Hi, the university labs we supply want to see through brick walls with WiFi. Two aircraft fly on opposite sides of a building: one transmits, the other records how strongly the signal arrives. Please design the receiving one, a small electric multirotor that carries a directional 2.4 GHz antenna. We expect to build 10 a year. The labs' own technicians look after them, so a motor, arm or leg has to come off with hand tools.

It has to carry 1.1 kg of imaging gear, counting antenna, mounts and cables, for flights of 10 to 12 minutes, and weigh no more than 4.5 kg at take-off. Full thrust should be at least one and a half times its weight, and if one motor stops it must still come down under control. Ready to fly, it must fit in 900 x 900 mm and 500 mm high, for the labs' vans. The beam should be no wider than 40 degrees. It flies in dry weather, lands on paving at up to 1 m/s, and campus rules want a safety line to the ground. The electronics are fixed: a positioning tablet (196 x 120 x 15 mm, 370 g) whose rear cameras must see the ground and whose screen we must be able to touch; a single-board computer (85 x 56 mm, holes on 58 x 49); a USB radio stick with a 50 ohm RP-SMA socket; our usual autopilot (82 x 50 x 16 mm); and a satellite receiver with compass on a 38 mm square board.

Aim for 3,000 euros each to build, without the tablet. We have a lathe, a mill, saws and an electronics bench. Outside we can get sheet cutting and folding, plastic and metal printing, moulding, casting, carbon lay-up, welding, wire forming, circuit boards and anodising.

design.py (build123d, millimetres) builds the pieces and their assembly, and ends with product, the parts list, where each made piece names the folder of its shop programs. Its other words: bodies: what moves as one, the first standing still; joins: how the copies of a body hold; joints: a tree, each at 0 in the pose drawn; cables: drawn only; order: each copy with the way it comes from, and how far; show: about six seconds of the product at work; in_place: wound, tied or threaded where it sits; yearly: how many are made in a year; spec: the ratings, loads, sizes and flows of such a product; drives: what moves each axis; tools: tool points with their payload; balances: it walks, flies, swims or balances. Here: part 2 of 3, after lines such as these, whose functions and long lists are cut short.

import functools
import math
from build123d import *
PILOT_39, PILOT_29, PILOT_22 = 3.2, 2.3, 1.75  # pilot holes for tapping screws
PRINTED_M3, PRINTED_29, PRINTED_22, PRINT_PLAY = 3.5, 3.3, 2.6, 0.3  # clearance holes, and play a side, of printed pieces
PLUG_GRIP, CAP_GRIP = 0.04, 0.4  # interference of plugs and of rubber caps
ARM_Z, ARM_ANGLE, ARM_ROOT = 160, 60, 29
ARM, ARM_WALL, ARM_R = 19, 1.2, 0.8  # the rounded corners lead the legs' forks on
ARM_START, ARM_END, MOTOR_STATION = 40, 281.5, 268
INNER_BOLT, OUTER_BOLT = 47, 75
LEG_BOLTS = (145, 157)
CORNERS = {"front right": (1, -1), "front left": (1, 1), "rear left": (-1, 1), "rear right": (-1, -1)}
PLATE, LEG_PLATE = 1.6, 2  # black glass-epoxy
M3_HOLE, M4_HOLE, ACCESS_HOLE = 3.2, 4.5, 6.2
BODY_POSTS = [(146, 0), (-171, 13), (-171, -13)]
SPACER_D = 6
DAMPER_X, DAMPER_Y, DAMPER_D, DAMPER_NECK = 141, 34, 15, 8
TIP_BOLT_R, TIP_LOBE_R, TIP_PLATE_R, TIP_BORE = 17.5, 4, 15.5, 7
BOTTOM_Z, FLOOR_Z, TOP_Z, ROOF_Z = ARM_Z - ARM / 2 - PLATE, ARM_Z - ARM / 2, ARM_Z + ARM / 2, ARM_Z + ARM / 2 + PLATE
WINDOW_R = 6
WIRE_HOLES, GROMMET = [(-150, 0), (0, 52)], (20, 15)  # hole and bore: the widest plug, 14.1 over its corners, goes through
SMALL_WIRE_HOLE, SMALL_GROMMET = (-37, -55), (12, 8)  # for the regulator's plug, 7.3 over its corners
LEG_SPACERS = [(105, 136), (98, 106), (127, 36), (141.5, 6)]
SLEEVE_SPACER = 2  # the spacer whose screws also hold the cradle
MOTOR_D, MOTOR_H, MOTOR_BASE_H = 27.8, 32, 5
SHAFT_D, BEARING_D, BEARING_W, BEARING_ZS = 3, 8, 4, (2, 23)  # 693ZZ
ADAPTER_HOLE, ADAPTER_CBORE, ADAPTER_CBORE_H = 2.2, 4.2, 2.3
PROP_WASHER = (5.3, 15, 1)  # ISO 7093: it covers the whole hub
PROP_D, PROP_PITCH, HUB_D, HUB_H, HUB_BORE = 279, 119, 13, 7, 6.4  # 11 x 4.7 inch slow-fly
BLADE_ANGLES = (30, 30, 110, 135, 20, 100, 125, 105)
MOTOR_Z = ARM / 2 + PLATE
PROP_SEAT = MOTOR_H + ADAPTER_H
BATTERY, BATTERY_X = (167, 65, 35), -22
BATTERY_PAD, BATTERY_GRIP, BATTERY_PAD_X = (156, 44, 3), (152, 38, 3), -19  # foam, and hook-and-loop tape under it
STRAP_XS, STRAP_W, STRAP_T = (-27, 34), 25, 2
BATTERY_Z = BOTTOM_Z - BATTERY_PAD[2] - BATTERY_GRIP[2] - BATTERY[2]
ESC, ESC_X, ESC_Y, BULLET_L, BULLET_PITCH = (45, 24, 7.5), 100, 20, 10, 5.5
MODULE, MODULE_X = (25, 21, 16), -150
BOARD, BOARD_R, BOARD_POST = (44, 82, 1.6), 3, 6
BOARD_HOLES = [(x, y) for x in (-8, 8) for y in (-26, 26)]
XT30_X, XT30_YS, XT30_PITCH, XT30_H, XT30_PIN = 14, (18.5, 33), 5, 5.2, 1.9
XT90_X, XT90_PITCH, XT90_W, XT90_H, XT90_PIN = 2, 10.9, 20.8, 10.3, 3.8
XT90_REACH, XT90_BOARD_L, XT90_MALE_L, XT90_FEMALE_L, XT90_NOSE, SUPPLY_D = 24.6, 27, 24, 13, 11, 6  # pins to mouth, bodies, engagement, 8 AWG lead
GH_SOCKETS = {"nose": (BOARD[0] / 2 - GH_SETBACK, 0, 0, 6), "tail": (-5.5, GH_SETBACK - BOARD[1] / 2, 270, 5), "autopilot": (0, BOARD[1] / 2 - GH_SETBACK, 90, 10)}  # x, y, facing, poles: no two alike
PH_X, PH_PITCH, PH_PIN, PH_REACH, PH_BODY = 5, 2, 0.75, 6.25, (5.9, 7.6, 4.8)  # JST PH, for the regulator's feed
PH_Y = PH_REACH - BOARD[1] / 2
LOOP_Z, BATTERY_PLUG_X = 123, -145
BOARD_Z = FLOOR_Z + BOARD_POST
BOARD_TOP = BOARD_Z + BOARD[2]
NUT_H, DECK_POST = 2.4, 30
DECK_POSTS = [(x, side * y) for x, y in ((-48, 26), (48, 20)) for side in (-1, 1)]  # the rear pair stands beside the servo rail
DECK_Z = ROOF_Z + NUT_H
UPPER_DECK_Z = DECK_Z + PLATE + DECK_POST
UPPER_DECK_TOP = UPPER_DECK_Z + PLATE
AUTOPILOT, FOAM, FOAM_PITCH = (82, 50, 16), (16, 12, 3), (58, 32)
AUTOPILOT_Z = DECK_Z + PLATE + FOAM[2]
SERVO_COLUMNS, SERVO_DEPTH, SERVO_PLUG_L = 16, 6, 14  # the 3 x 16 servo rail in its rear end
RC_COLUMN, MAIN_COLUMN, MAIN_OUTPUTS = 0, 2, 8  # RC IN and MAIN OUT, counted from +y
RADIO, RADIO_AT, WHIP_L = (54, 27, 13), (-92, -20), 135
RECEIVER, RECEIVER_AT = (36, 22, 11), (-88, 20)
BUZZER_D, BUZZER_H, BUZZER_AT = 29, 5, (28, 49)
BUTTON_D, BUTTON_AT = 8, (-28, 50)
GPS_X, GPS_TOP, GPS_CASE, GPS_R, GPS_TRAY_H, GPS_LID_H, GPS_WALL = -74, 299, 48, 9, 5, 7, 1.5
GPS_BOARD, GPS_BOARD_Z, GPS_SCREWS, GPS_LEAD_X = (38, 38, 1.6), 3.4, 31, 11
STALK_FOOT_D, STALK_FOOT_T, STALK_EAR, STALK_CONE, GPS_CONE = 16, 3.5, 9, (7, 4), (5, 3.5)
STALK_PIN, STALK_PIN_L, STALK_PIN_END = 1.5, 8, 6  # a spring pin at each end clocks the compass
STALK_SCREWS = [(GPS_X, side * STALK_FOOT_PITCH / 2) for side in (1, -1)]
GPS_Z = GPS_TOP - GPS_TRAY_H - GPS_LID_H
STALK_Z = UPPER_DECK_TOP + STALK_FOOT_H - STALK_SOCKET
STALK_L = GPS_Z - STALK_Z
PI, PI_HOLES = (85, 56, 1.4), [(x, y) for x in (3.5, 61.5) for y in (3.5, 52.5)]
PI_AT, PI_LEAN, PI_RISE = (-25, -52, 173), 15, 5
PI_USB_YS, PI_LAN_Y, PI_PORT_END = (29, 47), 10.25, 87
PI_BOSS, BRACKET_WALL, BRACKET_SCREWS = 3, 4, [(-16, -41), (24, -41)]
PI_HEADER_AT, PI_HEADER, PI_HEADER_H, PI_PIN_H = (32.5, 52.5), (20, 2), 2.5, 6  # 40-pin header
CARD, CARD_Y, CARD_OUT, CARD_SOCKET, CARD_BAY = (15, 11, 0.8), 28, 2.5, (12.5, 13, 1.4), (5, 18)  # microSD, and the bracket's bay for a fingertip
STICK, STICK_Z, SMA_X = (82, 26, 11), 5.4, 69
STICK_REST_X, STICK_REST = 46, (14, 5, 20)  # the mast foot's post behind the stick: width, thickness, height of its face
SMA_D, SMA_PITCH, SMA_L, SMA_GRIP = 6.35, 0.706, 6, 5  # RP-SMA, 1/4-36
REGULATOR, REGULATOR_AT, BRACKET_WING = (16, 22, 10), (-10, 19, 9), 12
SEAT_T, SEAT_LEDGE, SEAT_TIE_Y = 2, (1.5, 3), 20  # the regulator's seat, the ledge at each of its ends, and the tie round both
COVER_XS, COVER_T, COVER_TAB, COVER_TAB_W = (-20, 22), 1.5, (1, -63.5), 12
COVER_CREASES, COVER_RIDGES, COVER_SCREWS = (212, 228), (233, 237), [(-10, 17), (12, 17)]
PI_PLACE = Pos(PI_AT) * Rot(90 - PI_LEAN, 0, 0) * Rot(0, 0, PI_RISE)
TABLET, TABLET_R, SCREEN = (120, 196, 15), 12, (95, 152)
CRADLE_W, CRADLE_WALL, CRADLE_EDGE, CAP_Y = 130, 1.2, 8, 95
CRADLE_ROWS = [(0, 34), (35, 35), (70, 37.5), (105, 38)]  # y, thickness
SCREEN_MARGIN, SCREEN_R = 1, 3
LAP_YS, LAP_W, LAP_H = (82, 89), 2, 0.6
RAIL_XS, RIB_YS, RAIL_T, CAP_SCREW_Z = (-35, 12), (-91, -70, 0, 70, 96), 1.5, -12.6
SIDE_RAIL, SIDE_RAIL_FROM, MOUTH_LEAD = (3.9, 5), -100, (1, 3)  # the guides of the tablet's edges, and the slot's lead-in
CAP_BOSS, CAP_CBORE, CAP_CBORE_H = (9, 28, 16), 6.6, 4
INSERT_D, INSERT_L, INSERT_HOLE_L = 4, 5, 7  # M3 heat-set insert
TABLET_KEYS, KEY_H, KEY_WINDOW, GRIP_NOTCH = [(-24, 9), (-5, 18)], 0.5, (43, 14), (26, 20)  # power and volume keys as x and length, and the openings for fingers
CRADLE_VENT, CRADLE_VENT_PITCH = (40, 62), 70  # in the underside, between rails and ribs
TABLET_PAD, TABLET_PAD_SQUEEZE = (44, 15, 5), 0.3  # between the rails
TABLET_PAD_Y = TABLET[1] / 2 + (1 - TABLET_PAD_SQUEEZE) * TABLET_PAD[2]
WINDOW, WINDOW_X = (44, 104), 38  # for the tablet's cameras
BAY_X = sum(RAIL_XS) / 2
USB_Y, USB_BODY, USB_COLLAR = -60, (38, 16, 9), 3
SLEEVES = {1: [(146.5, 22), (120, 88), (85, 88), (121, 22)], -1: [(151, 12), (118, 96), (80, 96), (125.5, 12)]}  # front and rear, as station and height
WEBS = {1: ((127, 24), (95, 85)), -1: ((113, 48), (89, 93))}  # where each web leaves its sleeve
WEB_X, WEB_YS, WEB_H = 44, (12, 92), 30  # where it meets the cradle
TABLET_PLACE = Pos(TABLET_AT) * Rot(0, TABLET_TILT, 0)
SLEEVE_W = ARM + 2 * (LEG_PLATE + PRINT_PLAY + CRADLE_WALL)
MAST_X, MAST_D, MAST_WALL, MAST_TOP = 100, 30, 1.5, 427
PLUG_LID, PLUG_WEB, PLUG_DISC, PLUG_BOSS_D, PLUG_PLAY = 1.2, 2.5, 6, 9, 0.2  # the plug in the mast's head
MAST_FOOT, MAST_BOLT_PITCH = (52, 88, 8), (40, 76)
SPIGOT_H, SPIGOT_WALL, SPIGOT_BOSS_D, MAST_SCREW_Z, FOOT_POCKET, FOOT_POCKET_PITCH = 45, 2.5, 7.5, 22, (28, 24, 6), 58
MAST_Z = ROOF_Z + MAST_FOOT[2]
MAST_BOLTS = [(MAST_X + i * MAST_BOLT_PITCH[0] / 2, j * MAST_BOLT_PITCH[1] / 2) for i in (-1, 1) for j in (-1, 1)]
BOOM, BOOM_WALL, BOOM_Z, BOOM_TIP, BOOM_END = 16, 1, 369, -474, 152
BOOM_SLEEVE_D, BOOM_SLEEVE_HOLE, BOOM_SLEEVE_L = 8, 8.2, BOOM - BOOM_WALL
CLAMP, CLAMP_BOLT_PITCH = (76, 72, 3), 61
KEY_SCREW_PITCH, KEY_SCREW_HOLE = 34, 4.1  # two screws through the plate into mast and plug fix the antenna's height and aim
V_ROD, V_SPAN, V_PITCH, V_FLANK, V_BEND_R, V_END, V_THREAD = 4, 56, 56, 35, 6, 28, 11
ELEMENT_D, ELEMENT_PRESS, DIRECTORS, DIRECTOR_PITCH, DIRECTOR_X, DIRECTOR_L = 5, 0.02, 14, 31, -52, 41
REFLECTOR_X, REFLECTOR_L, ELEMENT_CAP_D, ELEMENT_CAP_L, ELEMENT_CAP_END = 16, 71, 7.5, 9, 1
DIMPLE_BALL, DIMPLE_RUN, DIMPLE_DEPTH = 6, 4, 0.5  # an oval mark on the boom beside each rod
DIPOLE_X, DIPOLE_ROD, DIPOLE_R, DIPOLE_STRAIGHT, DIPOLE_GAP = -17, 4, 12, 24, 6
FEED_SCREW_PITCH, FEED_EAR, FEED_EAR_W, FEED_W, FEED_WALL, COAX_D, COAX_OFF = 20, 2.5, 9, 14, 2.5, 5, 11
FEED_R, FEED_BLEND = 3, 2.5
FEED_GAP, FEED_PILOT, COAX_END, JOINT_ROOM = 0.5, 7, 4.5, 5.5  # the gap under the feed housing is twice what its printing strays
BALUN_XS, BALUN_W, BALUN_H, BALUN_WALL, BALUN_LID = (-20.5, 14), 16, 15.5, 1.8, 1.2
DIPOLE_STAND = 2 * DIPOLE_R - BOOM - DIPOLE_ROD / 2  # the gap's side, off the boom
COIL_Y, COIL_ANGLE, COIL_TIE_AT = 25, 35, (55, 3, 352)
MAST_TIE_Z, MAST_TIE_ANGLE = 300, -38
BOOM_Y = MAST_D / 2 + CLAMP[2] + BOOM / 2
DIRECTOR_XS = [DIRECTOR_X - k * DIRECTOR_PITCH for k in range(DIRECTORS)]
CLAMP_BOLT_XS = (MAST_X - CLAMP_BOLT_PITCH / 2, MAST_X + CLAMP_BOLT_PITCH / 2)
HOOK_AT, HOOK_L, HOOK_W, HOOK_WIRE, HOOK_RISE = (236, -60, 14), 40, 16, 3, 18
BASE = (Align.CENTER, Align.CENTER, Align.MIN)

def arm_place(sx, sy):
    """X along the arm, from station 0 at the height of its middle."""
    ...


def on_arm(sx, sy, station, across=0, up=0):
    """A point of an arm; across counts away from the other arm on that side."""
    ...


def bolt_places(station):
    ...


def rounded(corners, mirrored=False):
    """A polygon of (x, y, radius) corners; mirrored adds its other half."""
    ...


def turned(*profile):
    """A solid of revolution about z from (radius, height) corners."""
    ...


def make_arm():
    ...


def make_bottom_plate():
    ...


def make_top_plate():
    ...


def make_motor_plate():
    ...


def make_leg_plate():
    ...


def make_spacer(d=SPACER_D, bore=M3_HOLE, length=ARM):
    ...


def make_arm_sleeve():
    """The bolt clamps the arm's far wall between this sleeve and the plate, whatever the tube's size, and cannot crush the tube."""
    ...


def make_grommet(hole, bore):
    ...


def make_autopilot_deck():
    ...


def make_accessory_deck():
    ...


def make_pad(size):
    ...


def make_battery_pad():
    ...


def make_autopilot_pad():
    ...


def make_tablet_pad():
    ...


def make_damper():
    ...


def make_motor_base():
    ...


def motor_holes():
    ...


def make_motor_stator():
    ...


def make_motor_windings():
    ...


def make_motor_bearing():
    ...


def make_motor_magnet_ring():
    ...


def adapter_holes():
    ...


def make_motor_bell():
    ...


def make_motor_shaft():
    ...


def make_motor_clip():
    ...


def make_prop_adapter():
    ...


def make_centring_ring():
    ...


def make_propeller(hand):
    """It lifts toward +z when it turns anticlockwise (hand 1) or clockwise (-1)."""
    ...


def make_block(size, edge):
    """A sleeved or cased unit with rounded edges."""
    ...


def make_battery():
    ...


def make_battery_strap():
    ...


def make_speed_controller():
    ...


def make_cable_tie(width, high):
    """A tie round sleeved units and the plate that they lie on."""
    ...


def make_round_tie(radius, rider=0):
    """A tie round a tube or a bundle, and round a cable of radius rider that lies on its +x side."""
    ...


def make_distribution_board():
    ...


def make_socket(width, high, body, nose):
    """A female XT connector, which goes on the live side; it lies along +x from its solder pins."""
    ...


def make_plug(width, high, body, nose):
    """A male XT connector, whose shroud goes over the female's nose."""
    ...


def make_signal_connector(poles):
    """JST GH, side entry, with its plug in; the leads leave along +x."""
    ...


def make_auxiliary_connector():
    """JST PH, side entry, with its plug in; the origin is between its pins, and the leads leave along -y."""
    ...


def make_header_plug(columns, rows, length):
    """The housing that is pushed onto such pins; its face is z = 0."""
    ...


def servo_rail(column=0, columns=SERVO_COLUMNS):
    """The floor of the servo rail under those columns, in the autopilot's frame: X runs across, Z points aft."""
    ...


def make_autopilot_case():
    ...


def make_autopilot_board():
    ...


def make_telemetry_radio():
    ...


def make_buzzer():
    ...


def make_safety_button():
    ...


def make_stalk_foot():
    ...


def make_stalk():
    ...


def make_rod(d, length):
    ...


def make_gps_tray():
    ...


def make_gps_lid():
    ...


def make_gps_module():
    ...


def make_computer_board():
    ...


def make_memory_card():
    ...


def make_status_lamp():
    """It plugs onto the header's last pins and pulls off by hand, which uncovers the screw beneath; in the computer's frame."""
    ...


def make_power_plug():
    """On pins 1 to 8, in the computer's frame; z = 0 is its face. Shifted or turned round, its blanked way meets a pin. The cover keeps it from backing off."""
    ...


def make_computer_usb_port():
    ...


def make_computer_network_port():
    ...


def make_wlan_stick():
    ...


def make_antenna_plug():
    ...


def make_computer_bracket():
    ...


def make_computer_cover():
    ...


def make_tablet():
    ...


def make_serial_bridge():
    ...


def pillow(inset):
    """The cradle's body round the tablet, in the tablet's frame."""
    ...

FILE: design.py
@functools.cache
def pillow_room():
    """What is hollow in the body: all but its rails, ribs and screw bosses."""
    with BuildPart() as room:
        add(pillow(CRADLE_WALL))
        with Locations(*[(x, 0) for x in RAIL_XS]):
            Box(RAIL_T, 2 * TABLET[1], CRADLE_W, mode=Mode.SUBTRACT)
        with Locations(*[(0, y) for y in RIB_YS]):
            Box(2 * CRADLE_W, RAIL_T, CRADLE_W, mode=Mode.SUBTRACT)
        with Locations(*[(x, CAP_Y, CAP_SCREW_Z - 4) for x in RAIL_XS]):
            Box(*CAP_BOSS, mode=Mode.SUBTRACT)
        with Locations(Plane.ZX * Pos(0, BAY_X, TABLET_PAD_Y)):  # seat of the pad
            Box(TABLET_PAD[1], RAIL_XS[1] - RAIL_XS[0], TABLET_PAD[2], align=BASE, mode=Mode.SUBTRACT)
        with BuildSketch(Plane.XY.offset(-TABLET[2] / 2)), Locations((0, PRINT_PLAY)):  # the tablet lies on the lower rails, and the pad presses it against the closed end
            RectangleRounded(TABLET[0] + 2 * PRINT_PLAY, TABLET[1] + 2 * PRINT_PLAY, TABLET_R)
        extrude(amount=TABLET[2] + 2 * PRINT_PLAY)
    return room.part


def leg_wrap(sx, inset):
    """The sleeve round a left leg and the web from it to the body."""
    leg = Plane(on_arm(sx, 1, 0, up=-ARM_Z), on_arm(sx, 1, 1) - on_arm(sx, 1, 0), (on_arm(sx, 1, 0, 1) - on_arm(sx, 1, 0)) * sx)
    low, high, back_high, back_low = [Vector(corner) for corner in SLEEVES[sx]]
    past, shift = (high - low) * 0.02 * inset, Vector(1.1 * inset, 0)
    start, end = [leg.from_local_coords(Vector(corner)) for corner in WEBS[sx]]
    body = Plane(TABLET_PLACE)
    with BuildPart() as sleeve:
        with BuildSketch(leg):
            Polygon(low - shift - past, high - shift + past, back_high + shift + past, back_low + shift - past, align=None)
        extrude(amount=SLEEVE_W / 2 - inset, both=True)
        fillet([edge for edge in sleeve.edges() if abs(edge.tangent_at().Z) > 0.5], 3 - inset)
    with BuildPart() as wrap:
        with BuildSketch(Plane((start + end) / 2, leg.z_dir * -sx, (end - start).cross(leg.z_dir) * sx)):
            RectangleRounded(SLEEVE_W - 1 - 2.6 * inset, (end - start).length - 3.6 * inset, 6 - inset)
        with BuildSketch(Plane(body.from_local_coords((sx * WEB_X, sum(WEB_YS) / 2, 0)), (0, 1, 0), body.x_dir * sx)):
            RectangleRounded(WEB_YS[1] - WEB_YS[0] - 5 * inset, WEB_H - 3.6 * inset, 12 - inset)
        loft()
        add(sleeve.part)
    return wrap.part


def screen_well(grow):
    """The way from above to the whole screen, or grown by a wall its frame, which keeps the tablet down; in the tablet's frame."""
    margin = SCREEN_MARGIN + grow
    with BuildPart() as well:
        with BuildSketch(Plane.XY.offset(TABLET[2] / 2 + 2 * PRINT_PLAY)):
            RectangleRounded(SCREEN[0] + 2 * margin, SCREEN[1] + 2 * margin, SCREEN_R + grow)
        extrude(amount=2 * TABLET[2])
    return well.part


def laps():
    """The beads round the body's ends, in the tablet's frame."""
    with BuildPart() as beads:
        with BuildSketch(*[Plane.XZ.offset(side * y) for side in (1, -1) for y in LAP_YS]):
            SlotOverall(CRADLE_W + 2 * LAP_H, CRADLE_ROWS[-1][1] + 2 * LAP_H)
        extrude(amount=LAP_W / 2, both=True)
        fillet(beads.edges().filter_by(lambda edge: edge.bounding_box().size.Y < 0.01), LAP_H)
    return beads.part


def cap_zone(grow):
    """The end of the body that is its cap, in the tablet's frame."""
    with BuildPart() as zone:
        with BuildSketch(Plane.XZ.offset(-CAP_Y)):
            SlotOverall(CRADLE_W + 2 * grow, CRADLE_ROWS[-1][1] + 2 * grow)
        extrude(amount=-40)
    return zone.part


def cradle_openings():
    """The cameras' window and the vents underneath, the ways for fingers to the screen, the keys and the tablet's end, and the slot's lead-in; in the tablet's frame."""
    flare, run = MOUTH_LEAD
    with BuildPart() as openings:
        with BuildSketch(Plane.XY.offset(-TABLET[2] / 2)):
            with Locations((WINDOW_X, 0)):
                RectangleRounded(*WINDOW, WINDOW_R)
            with Locations((BAY_X, 0)), GridLocations(0, CRADLE_VENT_PITCH, 1, 2):
                RectangleRounded(*CRADLE_VENT, WINDOW_R)
        extrude(amount=-TABLET[2])
        with BuildSketch(Plane.XZ.offset(TABLET[1] / 2 - 1)), Locations((BAY_X, 0)):
            RectangleRounded(*KEY_WINDOW, WINDOW_R)
        extrude(amount=TABLET[2])
        with BuildSketch(), Locations((BAY_X, CAP_Y)):
            SlotOverall(2 * GRIP_NOTCH[1], GRIP_NOTCH[0], rotation=90)
        extrude(amount=-2 * TABLET[2])
        add(screen_well(0))
        for y, grow in ((CAP_Y - run, 0), (CAP_Y + run, 2 * flare)):
            with BuildSketch(Plane.XZ.offset(-y)), Locations((0, PRINT_PLAY)):
                Rectangle(TABLET[0] + 2 * PRINT_PLAY + grow / 2, TABLET[2] + 2 * PRINT_PLAY + 2 * grow)
        loft()
    return openings.part


def make_cradle():
    frame = TABLET_PLACE * screen_well(CRADLE_WALL)
    with BuildPart() as cradle:
        add(TABLET_PLACE * pillow(0))
        for sx in SLEEVES:
            wrap = leg_wrap(sx, 0)
            add([wrap, wrap.mirror(Plane.XZ)])
        add(TABLET_PLACE * laps())
        add(TABLET_PLACE * pillow_room() - frame, mode=Mode.SUBTRACT)
        for sx in SLEEVES:
            hollow = leg_wrap(sx, CRADLE_WALL) - frame
            add([hollow, hollow.mirror(Plane.XZ)], mode=Mode.SUBTRACT)
        add(TABLET_PLACE * cap_zone(0.4), mode=Mode.SUBTRACT)
        with Locations(TABLET_PLACE):
            with Locations((0, SIDE_RAIL_FROM)), GridLocations(TABLET[0] + 2 * PRINT_PLAY + SIDE_RAIL[0], 0, 2, 1):
                Box(SIDE_RAIL[0], CAP_Y - SIDE_RAIL_FROM, SIDE_RAIL[1], align=(Align.CENTER, Align.MIN, Align.CENTER))
            with Locations((TABLET[0] / 2 + PRINT_PLAY + SIDE_RAIL[0] / 2, USB_Y)):  # carries the rail round the plug's way
                Box(SIDE_RAIL[0], USB_BODY[1] + 2 * USB_COLLAR, USB_BODY[2] + 2 * USB_COLLAR)
            add(cradle_openings(), mode=Mode.SUBTRACT)
            with Locations((TABLET[0] / 2 + USB_BODY[0] / 2, USB_Y)):
                Box(USB_BODY[0] + 10, USB_BODY[1] + 2 * PRINT_PLAY, USB_BODY[2] + 2 * PRINT_PLAY, mode=Mode.SUBTRACT)
            with Locations(*[Plane.ZX * Pos(CAP_SCREW_Z, x, CAP_Y) for x in RAIL_XS]):
                Hole(INSERT_D / 2, INSERT_HOLE_L)
        with Locations(*[leg_place(*corner) * Pos(LEG_SPACERS[SLEEVE_SPACER]) for corner in CORNERS.values()]):
            Hole(PRINTED_M3 / 2, SLEEVE_W / 2 + 1)
    return cradle.part


def leg_place(sx, sy):
    """The leg's middle plane: X is the station and Y the height."""
    return arm_place(sx, sy) * Pos(0, 0, -ARM_Z) * Rot(90, 0, 0)


def make_cradle_cap():
    with BuildPart() as cap:
        add(pillow(0))
        add(pillow_room(), mode=Mode.SUBTRACT)
        split(bisect_by=Plane.ZX.offset(CAP_Y))
        with Locations(*[Plane.ZX * Pos(CAP_SCREW_Z, x, CRADLE_ROWS[-1][0]) for x in RAIL_XS]):
            CounterBoreHole(PRINTED_M3 / 2, CAP_CBORE / 2, CAP_CBORE_H)
    return cap.part


# Mast and antenna


def make_mast_foot():
    bore = MAST_D / 2 - MAST_WALL - PRINT_PLAY
    (width, thick, high), face = STICK_REST, Plane(Pos(-MAST_X, 0, -ROOF_Z) * STICK_PAD)
    low, top = [Vector(face.origin.Y, face.origin.Z) + Vector(face.z_dir.Z, -face.z_dir.Y) * (side * high / 2) for side in (-1, 1)]
    with BuildPart() as foot:
        with BuildSketch():
            RectangleRounded(MAST_FOOT[0], MAST_FOOT[1], 6)
        extrude(amount=MAST_FOOT[2])
        chamfer(foot.edges().group_by(Axis.Z)[-1], 1)
        with GridLocations(0, FOOT_POCKET_PITCH, 1, 2):  # hollowed from below
            Box(*FOOT_POCKET, align=BASE, mode=Mode.SUBTRACT)
        Cylinder(bore, MAST_FOOT[2] + SPIGOT_H, align=BASE)
        chamfer(foot.edges().sort_by(Axis.Z)[-1], 1)
        Hole(bore - SPIGOT_WALL)
        with GridLocations(*MAST_BOLT_PITCH, 2, 2):
            Hole(PRINTED_M3 / 2)
        with Locations(Plane.YZ * Pos(0, MAST_FOOT[2] + MAST_SCREW_Z)):  # a bar across the spigot takes the two screws
            Cylinder(SPIGOT_BOSS_D / 2, 2 * bore - SPIGOT_WALL)
            Hole(PILOT_29 / 2)
        with BuildSketch(Plane.YZ.offset(face.origin.X)):  # the post that carries the WLAN stick
            Polygon((low.X, MAST_FOOT[2]), (low.X + 3 * thick, MAST_FOOT[2]), (top.X + thick, top.Y), top, low, align=None)
        extrude(amount=width / 2, both=True)
    return foot.part


def make_mast():
    with BuildPart() as mast:
        Cylinder(MAST_D / 2, MAST_TOP - PLUG_LID - MAST_Z, align=BASE)
        Hole(MAST_D / 2 - MAST_WALL)
        with Locations(Plane.YZ * Pos(0, MAST_SCREW_Z)):
            Hole(M3_HOLE / 2)
        with Locations(*[Plane.ZX * Pos(z - MAST_Z, 0) for z in KEY_SCREW_ZS]):
            Cylinder(PILOT_39 / 2, MAST_D, align=BASE, mode=Mode.SUBTRACT)
    return mast.part


def make_mast_plug():
    """Backs the tube under each V bolt and takes the key screws; z = 0 is the mast's top."""
    bore, length = MAST_D / 2 - MAST_WALL - PLUG_PLAY, MAST_TOP - V_ZS[0] + PLUG_DISC / 2
    with BuildPart() as plug:
        Box(PLUG_WEB, MAST_D, length, align=(Align.CENTER, Align.CENTER, Align.MAX))
        with Locations(*[(0, 0, z - MAST_TOP) for z in V_ZS]):
            Box(MAST_D, MAST_D, PLUG_DISC)
        with Locations(*[Plane.ZX * Pos(z - MAST_TOP, 0) for z in KEY_SCREW_ZS]):
            Cylinder(PLUG_BOSS_D / 2, MAST_D, align=BASE)
        add(turned((0, 0), (bore, 0), (bore, 1 - length), (bore - 1, -length), (0, -length)), mode=Mode.INTERSECT)
        Cylinder(MAST_D / 2, PLUG_LID, align=(Align.CENTER, Align.CENTER, Align.MAX))
        with Locations(*[Plane.ZX * Pos(z - MAST_TOP, 0, 2) for z in KEY_SCREW_ZS]):
            Cylinder(PILOT_39 / 2, MAST_D, align=BASE, mode=Mode.SUBTRACT)
    return plug.part


def make_clamp_plate():
    with BuildPart() as plate:
        with BuildSketch():
            RectangleRounded(CLAMP[0], CLAMP[1], 3)
            with GridLocations(V_SPAN, V_PITCH, 2, 2):
                Circle(M4_HOLE / 2, mode=Mode.SUBTRACT)
            with GridLocations(CLAMP_BOLT_PITCH, 0, 2, 1):
                Circle(M4_HOLE / 2, mode=Mode.SUBTRACT)
            with GridLocations(0, KEY_SCREW_PITCH, 1, 2):
                Circle(KEY_SCREW_HOLE / 2, mode=Mode.SUBTRACT)
        extrude(amount=CLAMP[2])
    return plate.part


def v_bolt_runs():
    """Radius round the mast, and the straight lengths of a flank and of a leg."""
    radius, angle = (MAST_D + V_ROD) / 2, math.radians(V_FLANK)
    flank = (V_SPAN / 2 - radius * math.cos(angle) - V_BEND_R * (1 - math.cos(angle))) / math.sin(angle)
    return radius, flank, V_END + (radius - V_BEND_R) * math.sin(angle) - flank * math.cos(angle)


def make_v_bolt():
    radius, flank, leg = v_bolt_runs()
    with BuildPart() as bolt:
        with BuildLine():
            run = Line((V_SPAN / 2, V_END), (V_SPAN / 2, V_END - leg))
            for r, angle, straight in ((V_BEND_R, V_FLANK, flank), (radius, 180 - 2 * V_FLANK, flank), (V_BEND_R, V_FLANK, leg)):
                bend = JernArc(run @ 1, run % 1, r, -angle)
                run = Line(bend @ 1, bend @ 1 + bend % 1 * straight)
        with BuildSketch(Plane.XZ.offset(-V_END)), Locations((V_SPAN / 2, 0)):
            Circle(V_ROD / 2)
        sweep()
    return bolt.part


def make_boom():
    with BuildPart() as dimple:
        with BuildSketch():
            SlotCenterToCenter(DIMPLE_RUN, DIMPLE_BALL)
            split(bisect_by=Plane.XZ)
        revolve(axis=Axis.X)
    with BuildPart() as boom:
        with BuildSketch(Plane.YZ.offset(BOOM_TIP)):
            Rectangle(BOOM, BOOM)
            Rectangle(BOOM - 2 * BOOM_WALL, BOOM - 2 * BOOM_WALL, mode=Mode.SUBTRACT)
        extrude(amount=BOOM_END - BOOM_TIP)
        with Locations(*[(x, 0) for x in (*DIRECTOR_XS, REFLECTOR_X)]):
            Hole((ELEMENT_D - ELEMENT_PRESS) / 2)
            with Locations(Pos(0, DIMPLE_DEPTH - (BOOM + DIMPLE_BALL) / 2)):
                add(dimple.part, mode=Mode.SUBTRACT)
        for x, d in boom_cross_holes():
            with Locations(Plane.XZ * Pos(x, 0)):
                Hole(d / 2)
        with Locations(*[Plane.ZX * Pos(0, x) for x in CLAMP_BOLT_XS]):
            Cylinder(BOOM_SLEEVE_HOLE / 2, BOOM, align=BASE, mode=Mode.SUBTRACT)
    return boom.part


def boom_cross_holes():
    return [(x, M4_HOLE) for x in CLAMP_BOLT_XS] + [(DIPOLE_X + side * FEED_SCREW_PITCH / 2, M3_HOLE) for side in (1, -1)]


def make_boom_sleeve():
    """Goes in through the boom's far wall and stands on the near one, which the bolt clamps to the plate."""
    return make_spacer(BOOM_SLEEVE_D, M4_HOLE, BOOM_SLEEVE_L)


def make_director():
    return make_rod(ELEMENT_D, DIRECTOR_L)


def make_reflector():
    return make_rod(ELEMENT_D, REFLECTOR_L)


def make_element_cap():
    with BuildPart() as cap:
        with Locations((0, 0, ELEMENT_CAP_END - ELEMENT_CAP_L)):
            Cylinder(ELEMENT_CAP_D / 2, ELEMENT_CAP_L, align=BASE)
            fillet(cap.edges().sort_by(Axis.Z)[-1], 1.5)
            Cylinder((ELEMENT_D - CAP_GRIP) / 2, ELEMENT_CAP_L - ELEMENT_CAP_END, align=BASE, mode=Mode.SUBTRACT)
    return cap.part


def make_boom_cap():
    with BuildPart() as cap:
        with BuildSketch(Plane.YZ.offset(-6)):
            RectangleRounded(BOOM + 2.4, BOOM + 2.4, 1.5)
        extrude(amount=8)
        fillet(cap.edges().group_by(Axis.X)[-1], 1)
        Box(BOOM, BOOM - CAP_GRIP, BOOM - CAP_GRIP, align=(Align.MAX, Align.CENTER, Align.CENTER), mode=Mode.SUBTRACT)
    return cap.part


def make_dipole():
    """A folded dipole round the boom: its closed side lies on the boom's near face, its gap stands off the far face."""
    near, far, top = -(BOOM + DIPOLE_ROD) / 2, BOOM / 2 + DIPOLE_STAND, DIPOLE_STRAIGHT / 2
    with BuildPart() as dipole:
        with BuildLine(Plane.YZ):
            Line((far, DIPOLE_GAP / 2), (far, top))
            JernArc((far, top), (0, 1), DIPOLE_R, 180)
            Line((near, top), (near, -top))
            JernArc((near, -top), (0, -1), DIPOLE_R, 180)
            Line((far, -top), (far, -DIPOLE_GAP / 2))
        with BuildSketch(Plane.XY.offset(DIPOLE_GAP / 2)), Locations((0, far)):
            Circle(DIPOLE_ROD / 2)
        sweep()
    return dipole.part


def make_feed_housing():
    """A saddle that stands on the dipole's closed side alone, clear of the boom, so that its screws clamp the rod; z = 0 is the boom's face."""
    with BuildPart() as housing:
        with BuildSketch(Plane.XY.offset(FEED_GAP)) as flange:
            SlotCenterToCenter(FEED_SCREW_PITCH, FEED_EAR_W)
            RectangleRounded(FEED_W, DIPOLE_STRAIGHT, FEED_R)
            fillet(flange.vertices().sort_by_distance((0, 0, 0))[:4], FEED_BLEND)
        extrude(amount=FEED_EAR)
        with BuildSketch(Plane.XY.offset(FEED_GAP)):
            RectangleRounded(FEED_W, DIPOLE_STRAIGHT, FEED_R)
        extrude(amount=DIPOLE_ROD + FEED_WALL - FEED_GAP)
        fillet(housing.edges().group_by(Axis.Z)[-1], FEED_BLEND)
        with BuildSketch(Plane.XZ):
            SlotOverall(2 * DIPOLE_ROD, DIPOLE_ROD + PRINT_PLAY, rotation=90)
        extrude(amount=DIPOLE_STRAIGHT, both=True, mode=Mode.SUBTRACT)
        with GridLocations(FEED_SCREW_PITCH, 0, 2, 1):
            Hole(PRINTED_29 / 2)
    return housing.part


def balun_outline(inset):
    """The balun housing's outline, or with an inset that of its room, which ends where the cable's bore begins."""
    start, end = BALUN_XS[0] + inset, BALUN_XS[1] if inset == 0 else JOINT_ROOM + BALUN_WALL - inset
    return rounded([(end, BALUN_W / 2 - inset, 3 - inset), (start, BALUN_W / 2 - inset, 3 - inset)], mirrored=True)


def make_balun_housing():
    """Takes the dipole's two ends, which are bonded in its grooves against a rib, the half-wave loop and the cable; z points away from the boom."""
    rod_top = DIPOLE_STAND + DIPOLE_ROD / 2
    with BuildPart() as housing:
        extrude(balun_outline(0), amount=BALUN_H)
        with BuildSketch(Plane.XY.offset(rod_top)):  # room for the loop
            add(balun_outline(BALUN_WALL))
        extrude(amount=BALUN_H, mode=Mode.SUBTRACT)
        with Locations((0, 0, DIPOLE_STAND)):  # room for the soldering iron
            Box(2 * JOINT_ROOM - 2, BALUN_W - 2 * BALUN_WALL, BALUN_H, align=BASE, mode=Mode.SUBTRACT)
        for side in (Plane.XZ, Plane.XZ.rotated((0, 0, 180))):
            with BuildSketch(side.offset(DIPOLE_GAP / 2 - 0.1)):
                SlotOverall(2 * rod_top + PRINT_PLAY, DIPOLE_ROD + PRINT_PLAY, rotation=90)
            extrude(amount=BALUN_W, mode=Mode.SUBTRACT)
        with Locations(Plane.YZ * Pos(0, COAX_OFF)):
            Cylinder(COAX_D / 2 + PRINT_PLAY, FEED_SCREW_PITCH, align=BASE, mode=Mode.SUBTRACT)
        with GridLocations(FEED_SCREW_PITCH, 0, 2, 1):
            Cylinder(PILOT_29 / 2, FEED_PILOT, align=BASE, mode=Mode.SUBTRACT)
    return housing.part


def make_balun_lid():
    with BuildPart() as lid:
        extrude(balun_outline(0), amount=BALUN_LID)
        extrude(balun_outline(BALUN_WALL + PRINT_PLAY), amount=-BALUN_LID)
    return lid.part


def make_tether_hook():
    with BuildPart() as hook:
        with BuildSketch(Plane.XZ, mode=Mode.PRIVATE) as eye, Locations((HOOK_L / 2 - 2 * HOOK_WIRE, 0)):
            SlotOverall(HOOK_L - HOOK_WIRE, HOOK_W - HOOK_WIRE)
        path = eye.sketch.wire()
        with BuildSketch(Plane(path @ 0, z_dir=path % 0)):
            Circle(HOOK_WIRE / 2)
        sweep(path=path)
        with Locations(Plane.YZ * Pos(0, (HOOK_WIRE - HOOK_W) / 2, HOOK_L / 2 - 2 * HOOK_WIRE)):
            Cylinder(HOOK_WIRE - 0.4, 12)  # screw gate
    return hook.part


# Standard fasteners


def make_screw(d, length, head_d, head_h, crown, point=0.12):
    """Origin under the head; crown is the rounding of the head, point the tip's length over d."""
    with BuildPart() as screw:
        Cylinder(head_d / 2, head_h, align=BASE)
        chamfer(screw.edges().sort_by(Axis.Z)[-1], crown)
        add(turned((0, 0), (d / 2, 0), (d / 2, point * d - length), (d / 2 - min(point, 0.4) * d, -length), (0, -length)))
        with BuildSketch(Plane.XY.offset(head_h)):
            RegularPolygon(d / 3, 6)
        extrude(amount=-head_h * 0.55, mode=Mode.SUBTRACT)
    return screw.part


def make_button_screw(d, length):
    return make_screw(d, length, 1.9 * d, 0.55 * d, 0.42 * d)


def make_tapping_screw(d, length):
    return make_screw(d, length, 1.9 * d, 0.83 * d, 0.33 * d, point=0.8)


def make_nut(d, flats, high):
    with BuildPart() as nut:
        with BuildSketch():
            RegularPolygon(flats / 2, 6, major_radius=False, rotation=30)
        extrude(amount=high)
        add(turned((d / 2, 0), (flats / 2, 0), (0.6 * flats, 0.08 * flats), (0.6 * flats, high - 0.08 * flats), (flats / 2, high), (d / 2, high)), mode=Mode.INTERSECT)
    return nut.part


def make_lock_nut(d, flats, high, collar):
    """A nut with a nylon insert in its collar."""
    with BuildPart() as nut:
        add(make_nut(d, flats, high))
        add(turned((d / 2, high), (0.47 * flats, high), (0.47 * flats, high + collar / 2), (0.4 * flats, high + collar), (d / 2, high + collar)))
    return nut.part


def make_sleeve(bore, outside, length):
    return turned((bore / 2, 0), (outside / 2, 0), (outside / 2, length), (bore / 2, length))


def make_thumb_screw(d, length, head_d, head_h, collar_h):
    """DIN 464: a knurled head on a collar."""
    with BuildPart() as screw:
        add(turned((0, -length), (0.4 * d, -length), (d / 2, 0.1 * d - length), (d / 2, 0), (d, 0), (d, collar_h), (head_d / 2, collar_h), (head_d / 2, collar_h + head_h), (0, collar_h + head_h)))
        with PolarLocations(head_d / 2, 24):
            Hole(0.4)
    return screw.part


def make_thumb_nut():
    with BuildPart() as nut:
        Cylinder(4.5, 4, align=BASE)
        with PolarLocations(4.8, 10):
            Hole(0.7)
        Hole(1.5)
    return nut.part


# Places

FLIP, FACE_NEAR, FACE_FAR = Rot(180, 0, 0), Rot(90, 0, 0), Rot(-90, 0, 0)
ARMS = [arm_place(*corner) for corner in CORNERS.values()]
TIPS = [arm * Pos(MOTOR_STATION, 0) for arm in ARMS]
TIP_POSTS = [tip * Rot(0, 0, 120 * k) * Pos(TIP_BOLT_R, 0) for tip in TIPS for k in range(3)]
MOTORS = [tip * side * Pos(0, 0, MOTOR_Z) for tip in TIPS for side in (Location(), FLIP)]  # upper, lower, arm by arm
ROTORS = [f"{corner} {level} rotor" for corner in CORNERS for level in ("upper", "lower")]
HANDS = [-sx * sy * level for sx, sy in CORNERS.values() for level in (1, -1)]
PROPS = [Pos((motor * Pos(0, 0, PROP_SEAT + HUB_H / 2)).position) * Rot(0, 0, angle) for motor, angle in zip(MOTORS, BLADE_ANGLES)]
LEGS = [leg_place(*corner) for corner in CORNERS.values()]
LEG_SIDES = (Location(), Rot(180, 0, 0))
STACKS = [Pos(sx * ESC_X, sy * ESC_Y) * Rot(0, 0, 90 - 90 * sx) for sx, sy in CORNERS.values()]
TIES = [Pos(sx * ESC_X, sy * ESC_Y, BOTTOM_Z) * Rot(0, 0, 90 - 90 * sy) for sx, sy in CORNERS.values()]
ARM_SLEEVES = [place * Pos(0, 0, ARM_WALL - ARM / 2) for place in (Pos(INNER_BOLT, 0), Pos(OUTER_BOLT, 0), *[Pos(station, 0) * FACE_NEAR for station in LEG_BOLTS])]
SIGNALS = {name: Pos(x, y, BOARD_TOP) * Rot(0, 0, facing) for name, (x, y, facing, _) in GH_SOCKETS.items()}
XT30S = [Pos(sx * XT30_X, sy * y, BOARD_TOP + XT30_H / 2) * Rot(0, 0, 90 - 90 * sx) for sx, sy in CORNERS.values() for y in XT30_YS]
BOARD_INLET = Pos(XT90_X - XT90_REACH, 0, BOARD_TOP + XT90_H / 2) * FLIP  # the mouths of the two male XT90s: minus is toward -y on the board, toward +y at the battery
BATTERY_PLUG = Pos(BATTERY_PLUG_X, 0, LOOP_Z) * Rot(0, 180, 0)
THROTTLE_PLUG, RECEIVER_PLUG = [Pos(0, 0, AUTOPILOT_Z) * servo_rail(*columns) for columns in ((MAIN_COLUMN, MAIN_OUTPUTS), (RC_COLUMN, 1))]
STICK_PLACE = PI_PLACE * Pos(PI_PORT_END, PI_USB_YS[0], STICK_Z)
SMA_PLACE = STICK_PLACE * Pos(SMA_X, STICK[1] / 2 + SMA_L - SMA_GRIP) * FACE_FAR
STICK_PAD = STICK_PLACE * Pos(STICK_REST_X, 0, -STICK[2] / 2 - FOAM[2]) * Rot(0, 0, 90 - PI_RISE)
ANTENNA = Pos(0, BOOM_Y, BOOM_Z)
BALUN = ANTENNA * Pos(DIPOLE_X, BOOM / 2) * FACE_FAR
MAST_TIE = Pos(MAST_X, 0, MAST_TIE_Z) * Rot(0, 0, MAST_TIE_ANGLE)
COIL = Pos(MAST_X, COIL_Y) * Rot(0, 0, COIL_ANGLE)
COIL_TIE = COIL * Pos(COIL_TIE_AT) * Rot(0, 15, 0) * Rot(0, 0, -90)
BUNDLE_R = COAX_D / math.sqrt(3)  # three turns side by side
ELEMENTS = [(x, DIRECTOR_L) for x in DIRECTOR_XS] + [(REFLECTOR_X, REFLECTOR_L)]
V_ZS, KEY_SCREW_ZS = [(BOOM_Z - pitch / 2, BOOM_Z + pitch / 2) for pitch in (V_PITCH, KEY_SCREW_PITCH)]

if __name__ == "__main__":
    arm, motor_plate, leg_plate, spacer, damper, pad = make_arm(), make_motor_plate(), make_leg_plate(), make_spacer(), make_damper(), make_autopilot_pad()
    arm_sleeve, grommet = make_arm_sleeve(), make_grommet(*GROMMET)

    base, stator, windings, bearing = make_motor_base(), make_motor_stator(), make_motor_windings(), make_motor_bearing()
    bell, magnets, shaft, clip = make_motor_bell(), make_motor_magnet_ring(), make_motor_shaft(), make_motor_clip()
    adapter, ring, propellers = make_prop_adapter(), make_centring_ring(), {hand: make_propeller(hand) for hand in (1, -1)}
    controller, tie, strap, usb_port = make_speed_controller(), make_cable_tie(ESC[1], PLATE + 2 * ESC[2]), make_battery_strap(), make_computer_usb_port()
    xt30_socket, xt30_plug, xt90_socket = make_socket(10.2, XT30_H, 9, 5), make_plug(10.2, XT30_H, 10, 5), make_socket(XT90_W, XT90_H, XT90_FEMALE_L, XT90_NOSE)
    signal = {name: SIGNALS[name] * make_signal_connector(poles) for name, (*_, poles) in GH_SOCKETS.items()}
    director, element_cap, v_bolt, boom_sleeve = make_director(), make_element_cap(), make_v_bolt(), make_boom_sleeve()
    m3 = {length: make_button_screw(3, length) for length in (6, 8, 10, 12, 25, 30, 35)}
    tapping = {size: make_tapping_screw(*size) for size in ((2.2, 6.5), (2.2, 9.5), (2.9, 9.5), (2.9, 25), (3.9, 13))}
    nylon_screw, adapter_screw, m4 = make_screw(3, 10, 5.6, 1.8, 1), make_screw(2, 6, 3.8, 2, 0.15), make_button_screw(4, 25)
    m3_nut, m4_nut, m5_nut, thumb_nut, washer = make_nut(3, 5.5, NUT_H), make_lock_nut(4, 7, 3.2, 1.8), make_lock_nut(5, 8, 4.7, 1.5), make_thumb_nut(), make_sleeve(*PROP_WASHER)
    m3_lock_nut, thumb_screw, insert = make_lock_nut(3, 5.5, NUT_H, 1.6), make_thumb_screw(3, 10, 12, 2.5, 5), turned((1.5, 0), (INSERT_D / 2, 0), (INSERT_D / 2, -INSERT_L), (1.5, -INSERT_L))
    leg_spacer, deck_post, board_post = make_sleeve(3, SPACER_D, ARM), make_sleeve(3, SPACER_D, DECK_POST), make_sleeve(M3_HOLE, SPACER_D, BOARD_POST)
    spring_pin, leg_face = make_sleeve(0.6 * STALK_PIN, STALK_PIN, STALK_PIN_L), ARM / 2 + LEG_PLATE
    assembly = Compound(children=[
        Pos(0, 0, BOTTOM_Z) * make_bottom_plate(),  # Bottom plate-1
        Pos(0, 0, TOP_Z) * make_top_plate(),  # Top plate-1
        *[place * arm for place in ARMS[:2]],  # Blue arm
        *[place * arm for place in ARMS[2:]],  # Black arm
        *[place * seat * arm_sleeve for place in ARMS for seat in ARM_SLEEVES],  # Arm sleeve
        *[Pos(x, y, ROOF_Z) * grommet for x, y in WIRE_HOLES],  # Grommet
        Pos(*SMALL_WIRE_HOLE, ROOF_Z) * make_grommet(*SMALL_GROMMET),  # Small grommet-1
        *[Pos(x, y, BOTTOM_Z) * FLIP * m3[30] for x, y in bolt_places(INNER_BOLT)],  # Inner arm bolt
        *[Pos(x, y, BOTTOM_Z) * FLIP * m3[25] for x, y in bolt_places(OUTER_BOLT) + BODY_POSTS],  # Body bolt
        *[Pos(x, y, ROOF_Z) * m3_nut for x, y in bolt_places(INNER_BOLT) + bolt_places(OUTER_BOLT) + BODY_POSTS],  # Body nut
        *[place * Pos(0, 0, -ARM / 2) * spacer for place in TIP_POSTS],  # Spacer
        *[Pos(x, y, FLOOR_Z) * spacer for x, y in BODY_POSTS + MAST_BOLTS],  # Spacer
        *[Pos(DAMPER_X, side * DAMPER_Y, ARM_Z) * damper for side in (-1, 1)],  # Nose damper
        *[place * Pos(0, 0, -PLATE) * motor_plate for place in MOTORS],  # Motor plate
        *[place * Pos(0, 0, MOTOR_Z) * m3[25] for place in TIP_POSTS],  # Tip bolt
        *[place * FLIP * Pos(0, 0, MOTOR_Z) * m3_nut for place in TIP_POSTS],  # Tip nut
        *[place * base for place in MOTORS],  # Motor base
        *[place * stator for place in MOTORS],  # Motor stator
        *[place * windings for place in MOTORS],  # Motor windings
        *[place * Pos(0, 0, z) * bearing for place in MOTORS for z in BEARING_ZS],  # Motor bearing
        *[place * bell for place in MOTORS],  # Motor bell
        *[place * magnets for place in MOTORS],  # Motor magnet ring
        *[place * shaft for place in MOTORS],  # Motor shaft
        *[place * clip for place in MOTORS],  # Motor clip
        *[place * Pos(*at, -PLATE - ARM_WALL) * FLIP * m3[8] for place in MOTORS[::2] for at in motor_holes()[:2]],  # Upper motor screw
        *[place * Pos(*at, -PLATE) * FLIP * m3[6] for place in MOTORS[1::2] for at in motor_holes()[:2]],  # Motor screw
        *[place * Pos(0, 0, MOTOR_H) * adapter for place in MOTORS],  # Prop adapter
        *[place * Pos(*at, PROP_SEAT - ADAPTER_CBORE_H) * adapter_screw for place in MOTORS for at in adapter_holes()],  # Adapter screw
        *[place * Pos(0, 0, -HUB_H / 2) * ring for place in PROPS],  # Centring ring
        *[place * propellers[1] for place, hand in zip(PROPS, HANDS) if hand > 0],  # Propeller CCW
        *[place * propellers[-1] for place, hand in zip(PROPS, HANDS) if hand < 0],  # Propeller CW
        *[place * Pos(0, 0, PROP_SEAT + HUB_H) * washer for place in MOTORS],  # Prop washer
        *[place * Pos(0, 0, PROP_SEAT + HUB_H + PROP_WASHER[2]) * m5_nut for place in MOTORS],  # Prop nut
        *[leg * Pos(0, 0, z) * leg_plate for leg in LEGS for z in (ARM / 2, -leg_face)],  # Leg plate
        *[leg * Pos(*at, -ARM / 2) * leg_spacer for leg in LEGS for at in LEG_SPACERS],  # Leg spacer
        *[leg * Pos(at) * side * Pos(0, 0, leg_face) * nylon_screw for leg in LEGS for side in LEG_SIDES for at in LEG_SPACERS if at != LEG_SPACERS[SLEEVE_SPACER]],  # Leg screw
        *[leg * Pos(LEG_SPACERS[SLEEVE_SPACER]) * side * Pos(0, 0, SLEEVE_W / 2) * nylon_screw for leg in LEGS for side in LEG_SIDES],  # Cradle screw
        *[leg * Pos(station, ARM_Z, leg_face) * m3[30] for leg in LEGS for station in LEG_BOLTS],  # Leg bolt
        *[leg * Pos(station, ARM_Z, -leg_face) * FLIP * m3_lock_nut for leg in LEGS for station in LEG_BOLTS],  # Leg nut
        Pos(0, 0, BOARD_Z) * make_distribution_board(),  # Distribution board-1
        *[Pos(x, y, FLOOR_Z) * board_post for x, y in BOARD_HOLES],  # Board post
        *[Pos(x, y, BOTTOM_Z) * FLIP * m3[12] for x, y in BOARD_HOLES],  # Board screw
        *[Pos(x, y, BOARD_TOP) * m3_nut for x, y in BOARD_HOLES],  # Board nut
        *[place * xt30_socket for place in XT30S],  # Controller socket
        *[place * Pos(9, 0) * xt30_plug for place in XT30S],  # Controller plug
        BOARD_INLET * make_plug(XT90_W, XT90_H, XT90_BOARD_L, XT90_NOSE),  # Supply socket-1
        BOARD_INLET * Pos(-XT90_FEMALE_L, 0) * xt90_socket,  # Module socket-1
        BATTERY_PLUG * make_plug(XT90_W, XT90_H, XT90_MALE_L, XT90_NOSE),  # Supply plug-1
        BATTERY_PLUG * Pos(-XT90_FEMALE_L, 0) * xt90_socket,  # Battery socket-1
        signal["nose"],  # Signal connector-1
        signal["tail"],  # Tail connector-1
        signal["autopilot"],  # Throttle connector-1
        Pos(PH_X, PH_Y, BOARD_TOP) * make_auxiliary_connector(),  # Auxiliary connector-1
        *[stack * Pos(0, 0, FLOOR_Z + level * ESC[2]) * controller for stack in STACKS for level in (0, 1)],  # Speed controller
        *[place * tie for place in TIES],  # Cable tie
        Pos(MODULE_X, 0, FLOOR_Z) * make_block(MODULE, 1.5),  # Power module-1
        Pos(BATTERY_PAD_X, 0, BOTTOM_Z - BATTERY_PAD[2]) * make_battery_pad(),  # Battery pad-1
        Pos(BATTERY_PAD_X, 0, BATTERY_Z + BATTERY[2]) * make_pad(BATTERY_GRIP),  # Grip tape-1
        Pos(BATTERY_X, 0, BATTERY_Z) * make_battery(),  # Battery-1
        *[Pos(x, 0, BATTERY_Z) * strap for x in STRAP_XS],  # Battery strap
        Pos(0, 0, DECK_Z) * make_autopilot_deck(),  # Autopilot deck-1
        *[Pos(x, y, DECK_Z + PLATE) * thumb_nut for x, y in bolt_places(INNER_BOLT)],  # Thumb nut
        *[Pos(x, y, DECK_Z + PLATE) * deck_post for x, y in DECK_POSTS],  # Deck post
        *[Pos(x, y, z) * side * m3[6] for z, side in ((DECK_Z, FLIP), (UPPER_DECK_TOP, Location())) for x, y in DECK_POSTS],  # Deck screw
        Pos(0, 0, UPPER_DECK_Z) * make_accessory_deck(),  # Accessory deck-1
        *[place * Pos(0, 0, DECK_Z + PLATE) * pad for place in GridLocations(*FOAM_PITCH, 2, 2)],  # Autopilot pad
        Pos(0, 0, AUTOPILOT_Z) * make_autopilot_case(),  # Autopilot case-1
        Pos(0, 0, AUTOPILOT_Z) * make_autopilot_board(),  # Autopilot board-1
        THROTTLE_PLUG * make_header_plug(MAIN_OUTPUTS, 3, SERVO_PLUG_L),  # Throttle plug-1
        RECEIVER_PLUG * make_header_plug(1, 3, SERVO_PLUG_L),  # Servo plug-1
        Pos(*RADIO_AT, ROOF_Z) * make_telemetry_radio(),  # Telemetry radio-1
        Pos(*RECEIVER_AT, ROOF_Z) * make_block(RECEIVER, 1.5),  # Control receiver-1
        Pos(*BUZZER_AT, ROOF_Z) * make_buzzer(),  # Buzzer-1
        Pos(*BUTTON_AT, ROOF_Z) * make_safety_button(),  # Safety button-1
        Pos(GPS_X, 0, UPPER_DECK_TOP) * make_stalk_foot(),  # Stalk foot-1
        *[Pos(x, y, UPPER_DECK_TOP + STALK_FOOT_T) * m3[10] for x, y in STALK_SCREWS],  # Stalk screw
        *[Pos(x, y, UPPER_DECK_TOP + COVER_T) * m3[8] for x, y in COVER_SCREWS],  # Cover screw
        *[Pos(x, y, UPPER_DECK_Z) * FLIP * m3_lock_nut for x, y in STALK_SCREWS + COVER_SCREWS],  # Accessory nut
        Pos(GPS_X, 0, STALK_Z + STALK_L / 2) * make_stalk(),  # Stalk-1
        *[Pos(GPS_X - STALK_PIN_L / 2, 0, z) * Rot(0, 90, 0) * spring_pin for z in (STALK_Z + STALK_PIN_END, GPS_Z - STALK_PIN_END)],  # Stalk pin
        Pos(GPS_X, 0, GPS_Z) * make_gps_tray(),  # GPS tray-1
        Pos(GPS_X, 0, GPS_Z + GPS_BOARD_Z) * make_gps_module(),  # GPS module-1
        Pos(GPS_X, 0, GPS_Z + GPS_TRAY_H) * make_gps_lid(),  # GPS lid-1
        *[Pos(GPS_X, 0, GPS_Z) * place * FLIP * tapping[2.2, 9.5] for place in GridLocations(GPS_SCREWS, GPS_SCREWS, 2, 2)],  # GPS screw
        Location() * make_computer_bracket(),  # Computer bracket-1
        *[Pos(x, y, TOP_Z) * FLIP * tapping[2.9, 9.5] for x, y in BRACKET_SCREWS],  # Bracket screw
        PI_PLACE * make_computer_board(),  # Computer board-1
        *[PI_PLACE * Pos(PI_PORT_END, y, PI[2]) * usb_port for y in PI_USB_YS],  # Computer USB port
        PI_PLACE * Pos(PI_PORT_END, PI_LAN_Y, PI[2]) * make_computer_network_port(),  # Computer network port-1
        *[PI_PLACE * Pos(x, y, PI[2]) * tapping[2.2, 6.5] for x, y in PI_HOLES],  # Computer screw
        PI_PLACE * Pos(CARD[0] / 2 - CARD_OUT, CARD_Y, -CARD_SOCKET[2] / 2) * make_memory_card(),  # Memory card-1
        PI_PLACE * make_status_lamp(),  # Status lamp-1
        PI_PLACE * Pos(REGULATOR_AT) * make_block(REGULATOR, 1.5),  # Regulator-1
        PI_PLACE * Pos(REGULATOR_AT[0], SEAT_TIE_Y, REGULATOR_AT[2] - SEAT_T) * Rot(0, 0, 90) * make_cable_tie(REGULATOR[0], SEAT_T + REGULATOR[2]),  # Regulator tie-1
        PI_PLACE * Pos(0, 0, PI[2] + PI_HEADER_H) * make_power_plug(),  # Power plug-1
        Location() * make_computer_cover(),  # Computer cover-1
        STICK_PLACE * make_wlan_stick(),  # WLAN stick-1
        STICK_PAD * pad,  # Stick pad-1
        SMA_PLACE * make_antenna_plug(),  # Antenna plug-1
        Location() * make_cradle(),  # Cradle-1
        TABLET_PLACE * make_cradle_cap(),  # Cradle cap-1
        TABLET_PLACE * Pos(BAY_X, TABLET_PAD_Y) * FACE_NEAR * make_tablet_pad(),  # Tablet pad-1
        *[TABLET_PLACE * Pos(x, CRADLE_ROWS[-1][0] - CAP_CBORE_H, CAP_SCREW_Z) * FACE_FAR * thumb_screw for x in RAIL_XS],  # Cap screw
        *[TABLET_PLACE * Pos(x, CAP_Y, CAP_SCREW_Z) * FACE_FAR * insert for x in RAIL_XS],  # Cap insert
        TABLET_PLACE * make_tablet(),  # Tablet-1
        TABLET_PLACE * Pos(TABLET[0] / 2, USB_Y) * make_serial_bridge(),  # Serial bridge-1
        Pos(MAST_X, 0, ROOF_Z) * make_mast_foot(),  # Mast foot-1
        *[Pos(x, y, MAST_Z) * m3[35] for x, y in MAST_BOLTS],  # Mast bolt
        *[Pos(x, y, BOTTOM_Z) * FLIP * m3_lock_nut for x, y in MAST_BOLTS],  # Mast nut
        Pos(MAST_X, 0, MAST_Z) * make_mast(),  # Mast-1
        Pos(MAST_X, 0, MAST_TOP) * make_mast_plug(),  # Mast plug-1
        MAST_TIE * make_round_tie(MAST_D / 2, COAX_D / 2),  # Mast tie-1
        COIL_TIE * make_round_tie(BUNDLE_R + COAX_D / 2),  # Coil tie-1
        *[Pos(MAST_X + side * MAST_D / 2, 0, MAST_Z + MAST_SCREW_Z) * Rot(0, side * 90, 0) * tapping[2.9, 9.5] for side in (1, -1)],  # Mast screw
        Pos(MAST_X, MAST_D / 2, BOOM_Z) * FACE_FAR * make_clamp_plate(),  # Clamp plate-1
        *[Pos(MAST_X, MAST_D / 2 + CLAMP[2], z) * FACE_FAR * tapping[3.9, 13] for z in KEY_SCREW_ZS],  # Clamp screw
        *[Pos(MAST_X, 0, z) * v_bolt for z in V_ZS],  # V bolt
        *[Pos(MAST_X + side * V_SPAN / 2, MAST_D / 2 + CLAMP[2], z) * FACE_FAR * m4_nut for z in V_ZS for side in (1, -1)],  # V bolt nut
        ANTENNA * make_boom(),  # Boom-1
        *[ANTENNA * Pos(x, BOOM_WALL - BOOM / 2) * FACE_FAR * boom_sleeve for x in CLAMP_BOLT_XS],  # Boom sleeve
        *[Pos(x, MAST_D / 2, BOOM_Z) * FACE_NEAR * m4 for x in CLAMP_BOLT_XS],  # Boom bolt
        *[ANTENNA * Pos(x, BOOM / 2) * FACE_FAR * m4_nut for x in CLAMP_BOLT_XS],  # Boom nut
        ANTENNA * Pos(BOOM_END, 0) * make_boom_cap(),  # Boom cap-1
        *[ANTENNA * Pos(x, 0) * director for x in DIRECTOR_XS],  # Director
        ANTENNA * Pos(REFLECTOR_X, 0) * make_reflector(),  # Reflector-1
        *[ANTENNA * Pos(x, 0) * side * Pos(0, 0, length / 2) * element_cap for side in (Location(), FLIP) for x, length in ELEMENTS],  # Element cap
        ANTENNA * Pos(DIPOLE_X, 0) * make_dipole(),  # Dipole-1
        ANTENNA * Pos(DIPOLE_X, -BOOM / 2) * FACE_NEAR * make_feed_housing(),  # Feed housing-1
        BALUN * make_balun_housing(),  # Balun housing-1
        BALUN * Pos(0, 0, BALUN_H) * make_balun_lid(),  # Balun lid-1
        *[ANTENNA * Pos(DIPOLE_X + side * FEED_SCREW_PITCH / 2, -BOOM / 2 - FEED_GAP - FEED_EAR) * FACE_NEAR * tapping[2.9, 25] for side in (1, -1)],  # Feed screw
        Pos(HOOK_AT) * Rot(0, -HOOK_RISE, 0) * make_tether_hook(),  # Tether hook-1
    ])


# Cables


def lead(d, finish, *corners):
    """A cable along straight runs, bent at each corner to a radius of 3.3 diameters."""
    corners = [Vector(corner) for corner in corners]
    ways = [(b - a).normalized() for a, b in zip(corners, corners[1:])]
    through = [(corners[0], ways[0])]
    for corner, before, after in zip(corners[1:], ways, ways[1:]):
        reach = 3.3 * d * math.tan(math.radians(before.get_angle(after)) / 2)
        through += [(corner - before * reach, before), (corner + after * reach, after)]
    return cable(d, finish, through + [(corners[-1], ways[-1])])


def cable(d, finish, through):
    """A cable through (point, direction) pairs."""
    through = [(Vector(at), Vector(way).normalized()) for at, way in through]
    through = [b for a, b in zip([None] + through, through) if a is None or (b[0] - a[0]).length > 0.3]
    return {"d": d, "finish": finish, "through": [["frame", list(at), list(way)] for at, way in through]}


def slack(d, finish, *points):
    """A cable that hangs in a smooth curve through its points."""
    points = [Vector(point) for point in points]
    ways = [(b - a).normalized() for a, b in zip(points, points[1:])]
    return cable(d, finish, zip(points, [a + b for a, b in zip(ways[:1] + ways, ways + ways[-1:])]))


def motor_leads(sx, sy, level):
    """Three leads from a motor's base, round its plate into the arm's open tip, and along a corner of the tube to the controller."""
    bullet_x, bullet_z = ESC_X - ESC[0] / 2 - BULLET_L, FLOOR_Z + ESC[2] * (1 - level / 2)
    leads = []
    for finish, start, across, down, bullet in (("red rubber", 5.4, 4.4, 6.4, level), ("black rubber", 7.6, 6.6, 6.4, 0), ("black rubber", 9.8, 6.6, 4.3, -level)):
        start, across, up, y = -level * start, -level * across, -level * down, ESC_Y - bullet * BULLET_PITCH
        rim, out = math.sqrt((MOTOR_D / 2) ** 2 - start ** 2), MOTOR_STATION + 20
        turn = on_arm(sx, sy, (y + across * math.cos(math.radians(ARM_ANGLE))) / math.sin(math.radians(ARM_ANGLE)), across, up)
        height = level * (MOTOR_Z + MOTOR_BASE_H / 2)
        leads.append(lead(2, finish, on_arm(sx, sy, MOTOR_STATION + rim, start, height), on_arm(sx, sy, out, start, height), on_arm(sx, sy, out, across, up), turn, (sx * bullet_x, sy * y, bullet_z)))
    return leads


def controller_leads(sx, sy, level):
    """Plus, minus and throttle from the board, along the lane between the stacks, and round into the controller's outer end."""
    end, z, socket_z = ESC_X + ESC[0] / 2, FLOOR_Z + ESC[2] * (1 - level / 2), BOARD_TOP + XT30_H / 2
    socket_y, lane_z, turn = (XT30_YS[0], 154.2, 40.4) if level > 0 else (XT30_YS[1], 157.2, 44)
    leads = []
    for pole, lane, entry in ((-1, 2, 27), (1, 4.6, 20)):
        y, x = socket_y + pole * XT30_PITCH / 2, turn + 1.2 * (pole + 1)
        run = [(XT30_X + 19, y, socket_z), (x, y, socket_z), (x + 8, lane, lane_z), (end + 10 - pole, lane, lane_z), (end + 10 - pole, entry, z), (end, entry, z)]
        leads.append(lead(2.2, "red rubber" if pole * sx * sy < 0 else "black rubber", *[(sx * x, sy * y, z) for x, y, z in run]))
    lane, high, out = sy * (2.4 - 1.2 * level), TOP_Z - 1.6, sx * (end + 5 + 0.6 * level)
    socket = Plane(SIGNALS["nose" if sx > 0 else "tail"])
    start, clear = [socket.from_local_coords((x, lane / 2, SIGNAL_Z - BOARD_TOP)) for x in (4.5, 10)]
    way = [(40, lane, high)] if sx > 0 else [(clear.X - 1, clear.Y, high - 1), (-12 + lane / 2, -30, high), (-58 + lane, lane, high)]
    return leads + [lead(1, "white rubber", start, clear, *way, (out, lane, high), (out, sy * 11, high), (out, sy * 13, z), (sx * end, sy * 13, z))]


def supply_leads(pole, finish):
    """Plus (1) or minus (-1): battery to its XT90 pair, round the tail to the power module, and on to the board's pair."""
    terminal = lambda place, x: (place * Pos(x, -pole * XT90_PITCH / 2)).position
    pack, plug, board = terminal(BATTERY_PLUG, -XT90_FEMALE_L), terminal(BATTERY_PLUG, XT90_MALE_L), terminal(BOARD_INLET, -XT90_FEMALE_L)
    y, z, tail = math.copysign(SUPPLY_D / 2 + 0.2, board.Y), board.Z, -205 - 3.5 * pole
    return [lead(SUPPLY_D, finish, (BATTERY_X - BATTERY[0] / 2, pack.Y, LOOP_Z), pack),
            lead(SUPPLY_D, finish, plug, (tail, plug.Y, LOOP_Z), (tail, y, z), (MODULE_X - MODULE[0] / 2, y, z)),
            lead(SUPPLY_D, finish, (MODULE_X + MODULE[0] / 2, y, z), (-66, y, z), (-46, board.Y, z), board)]
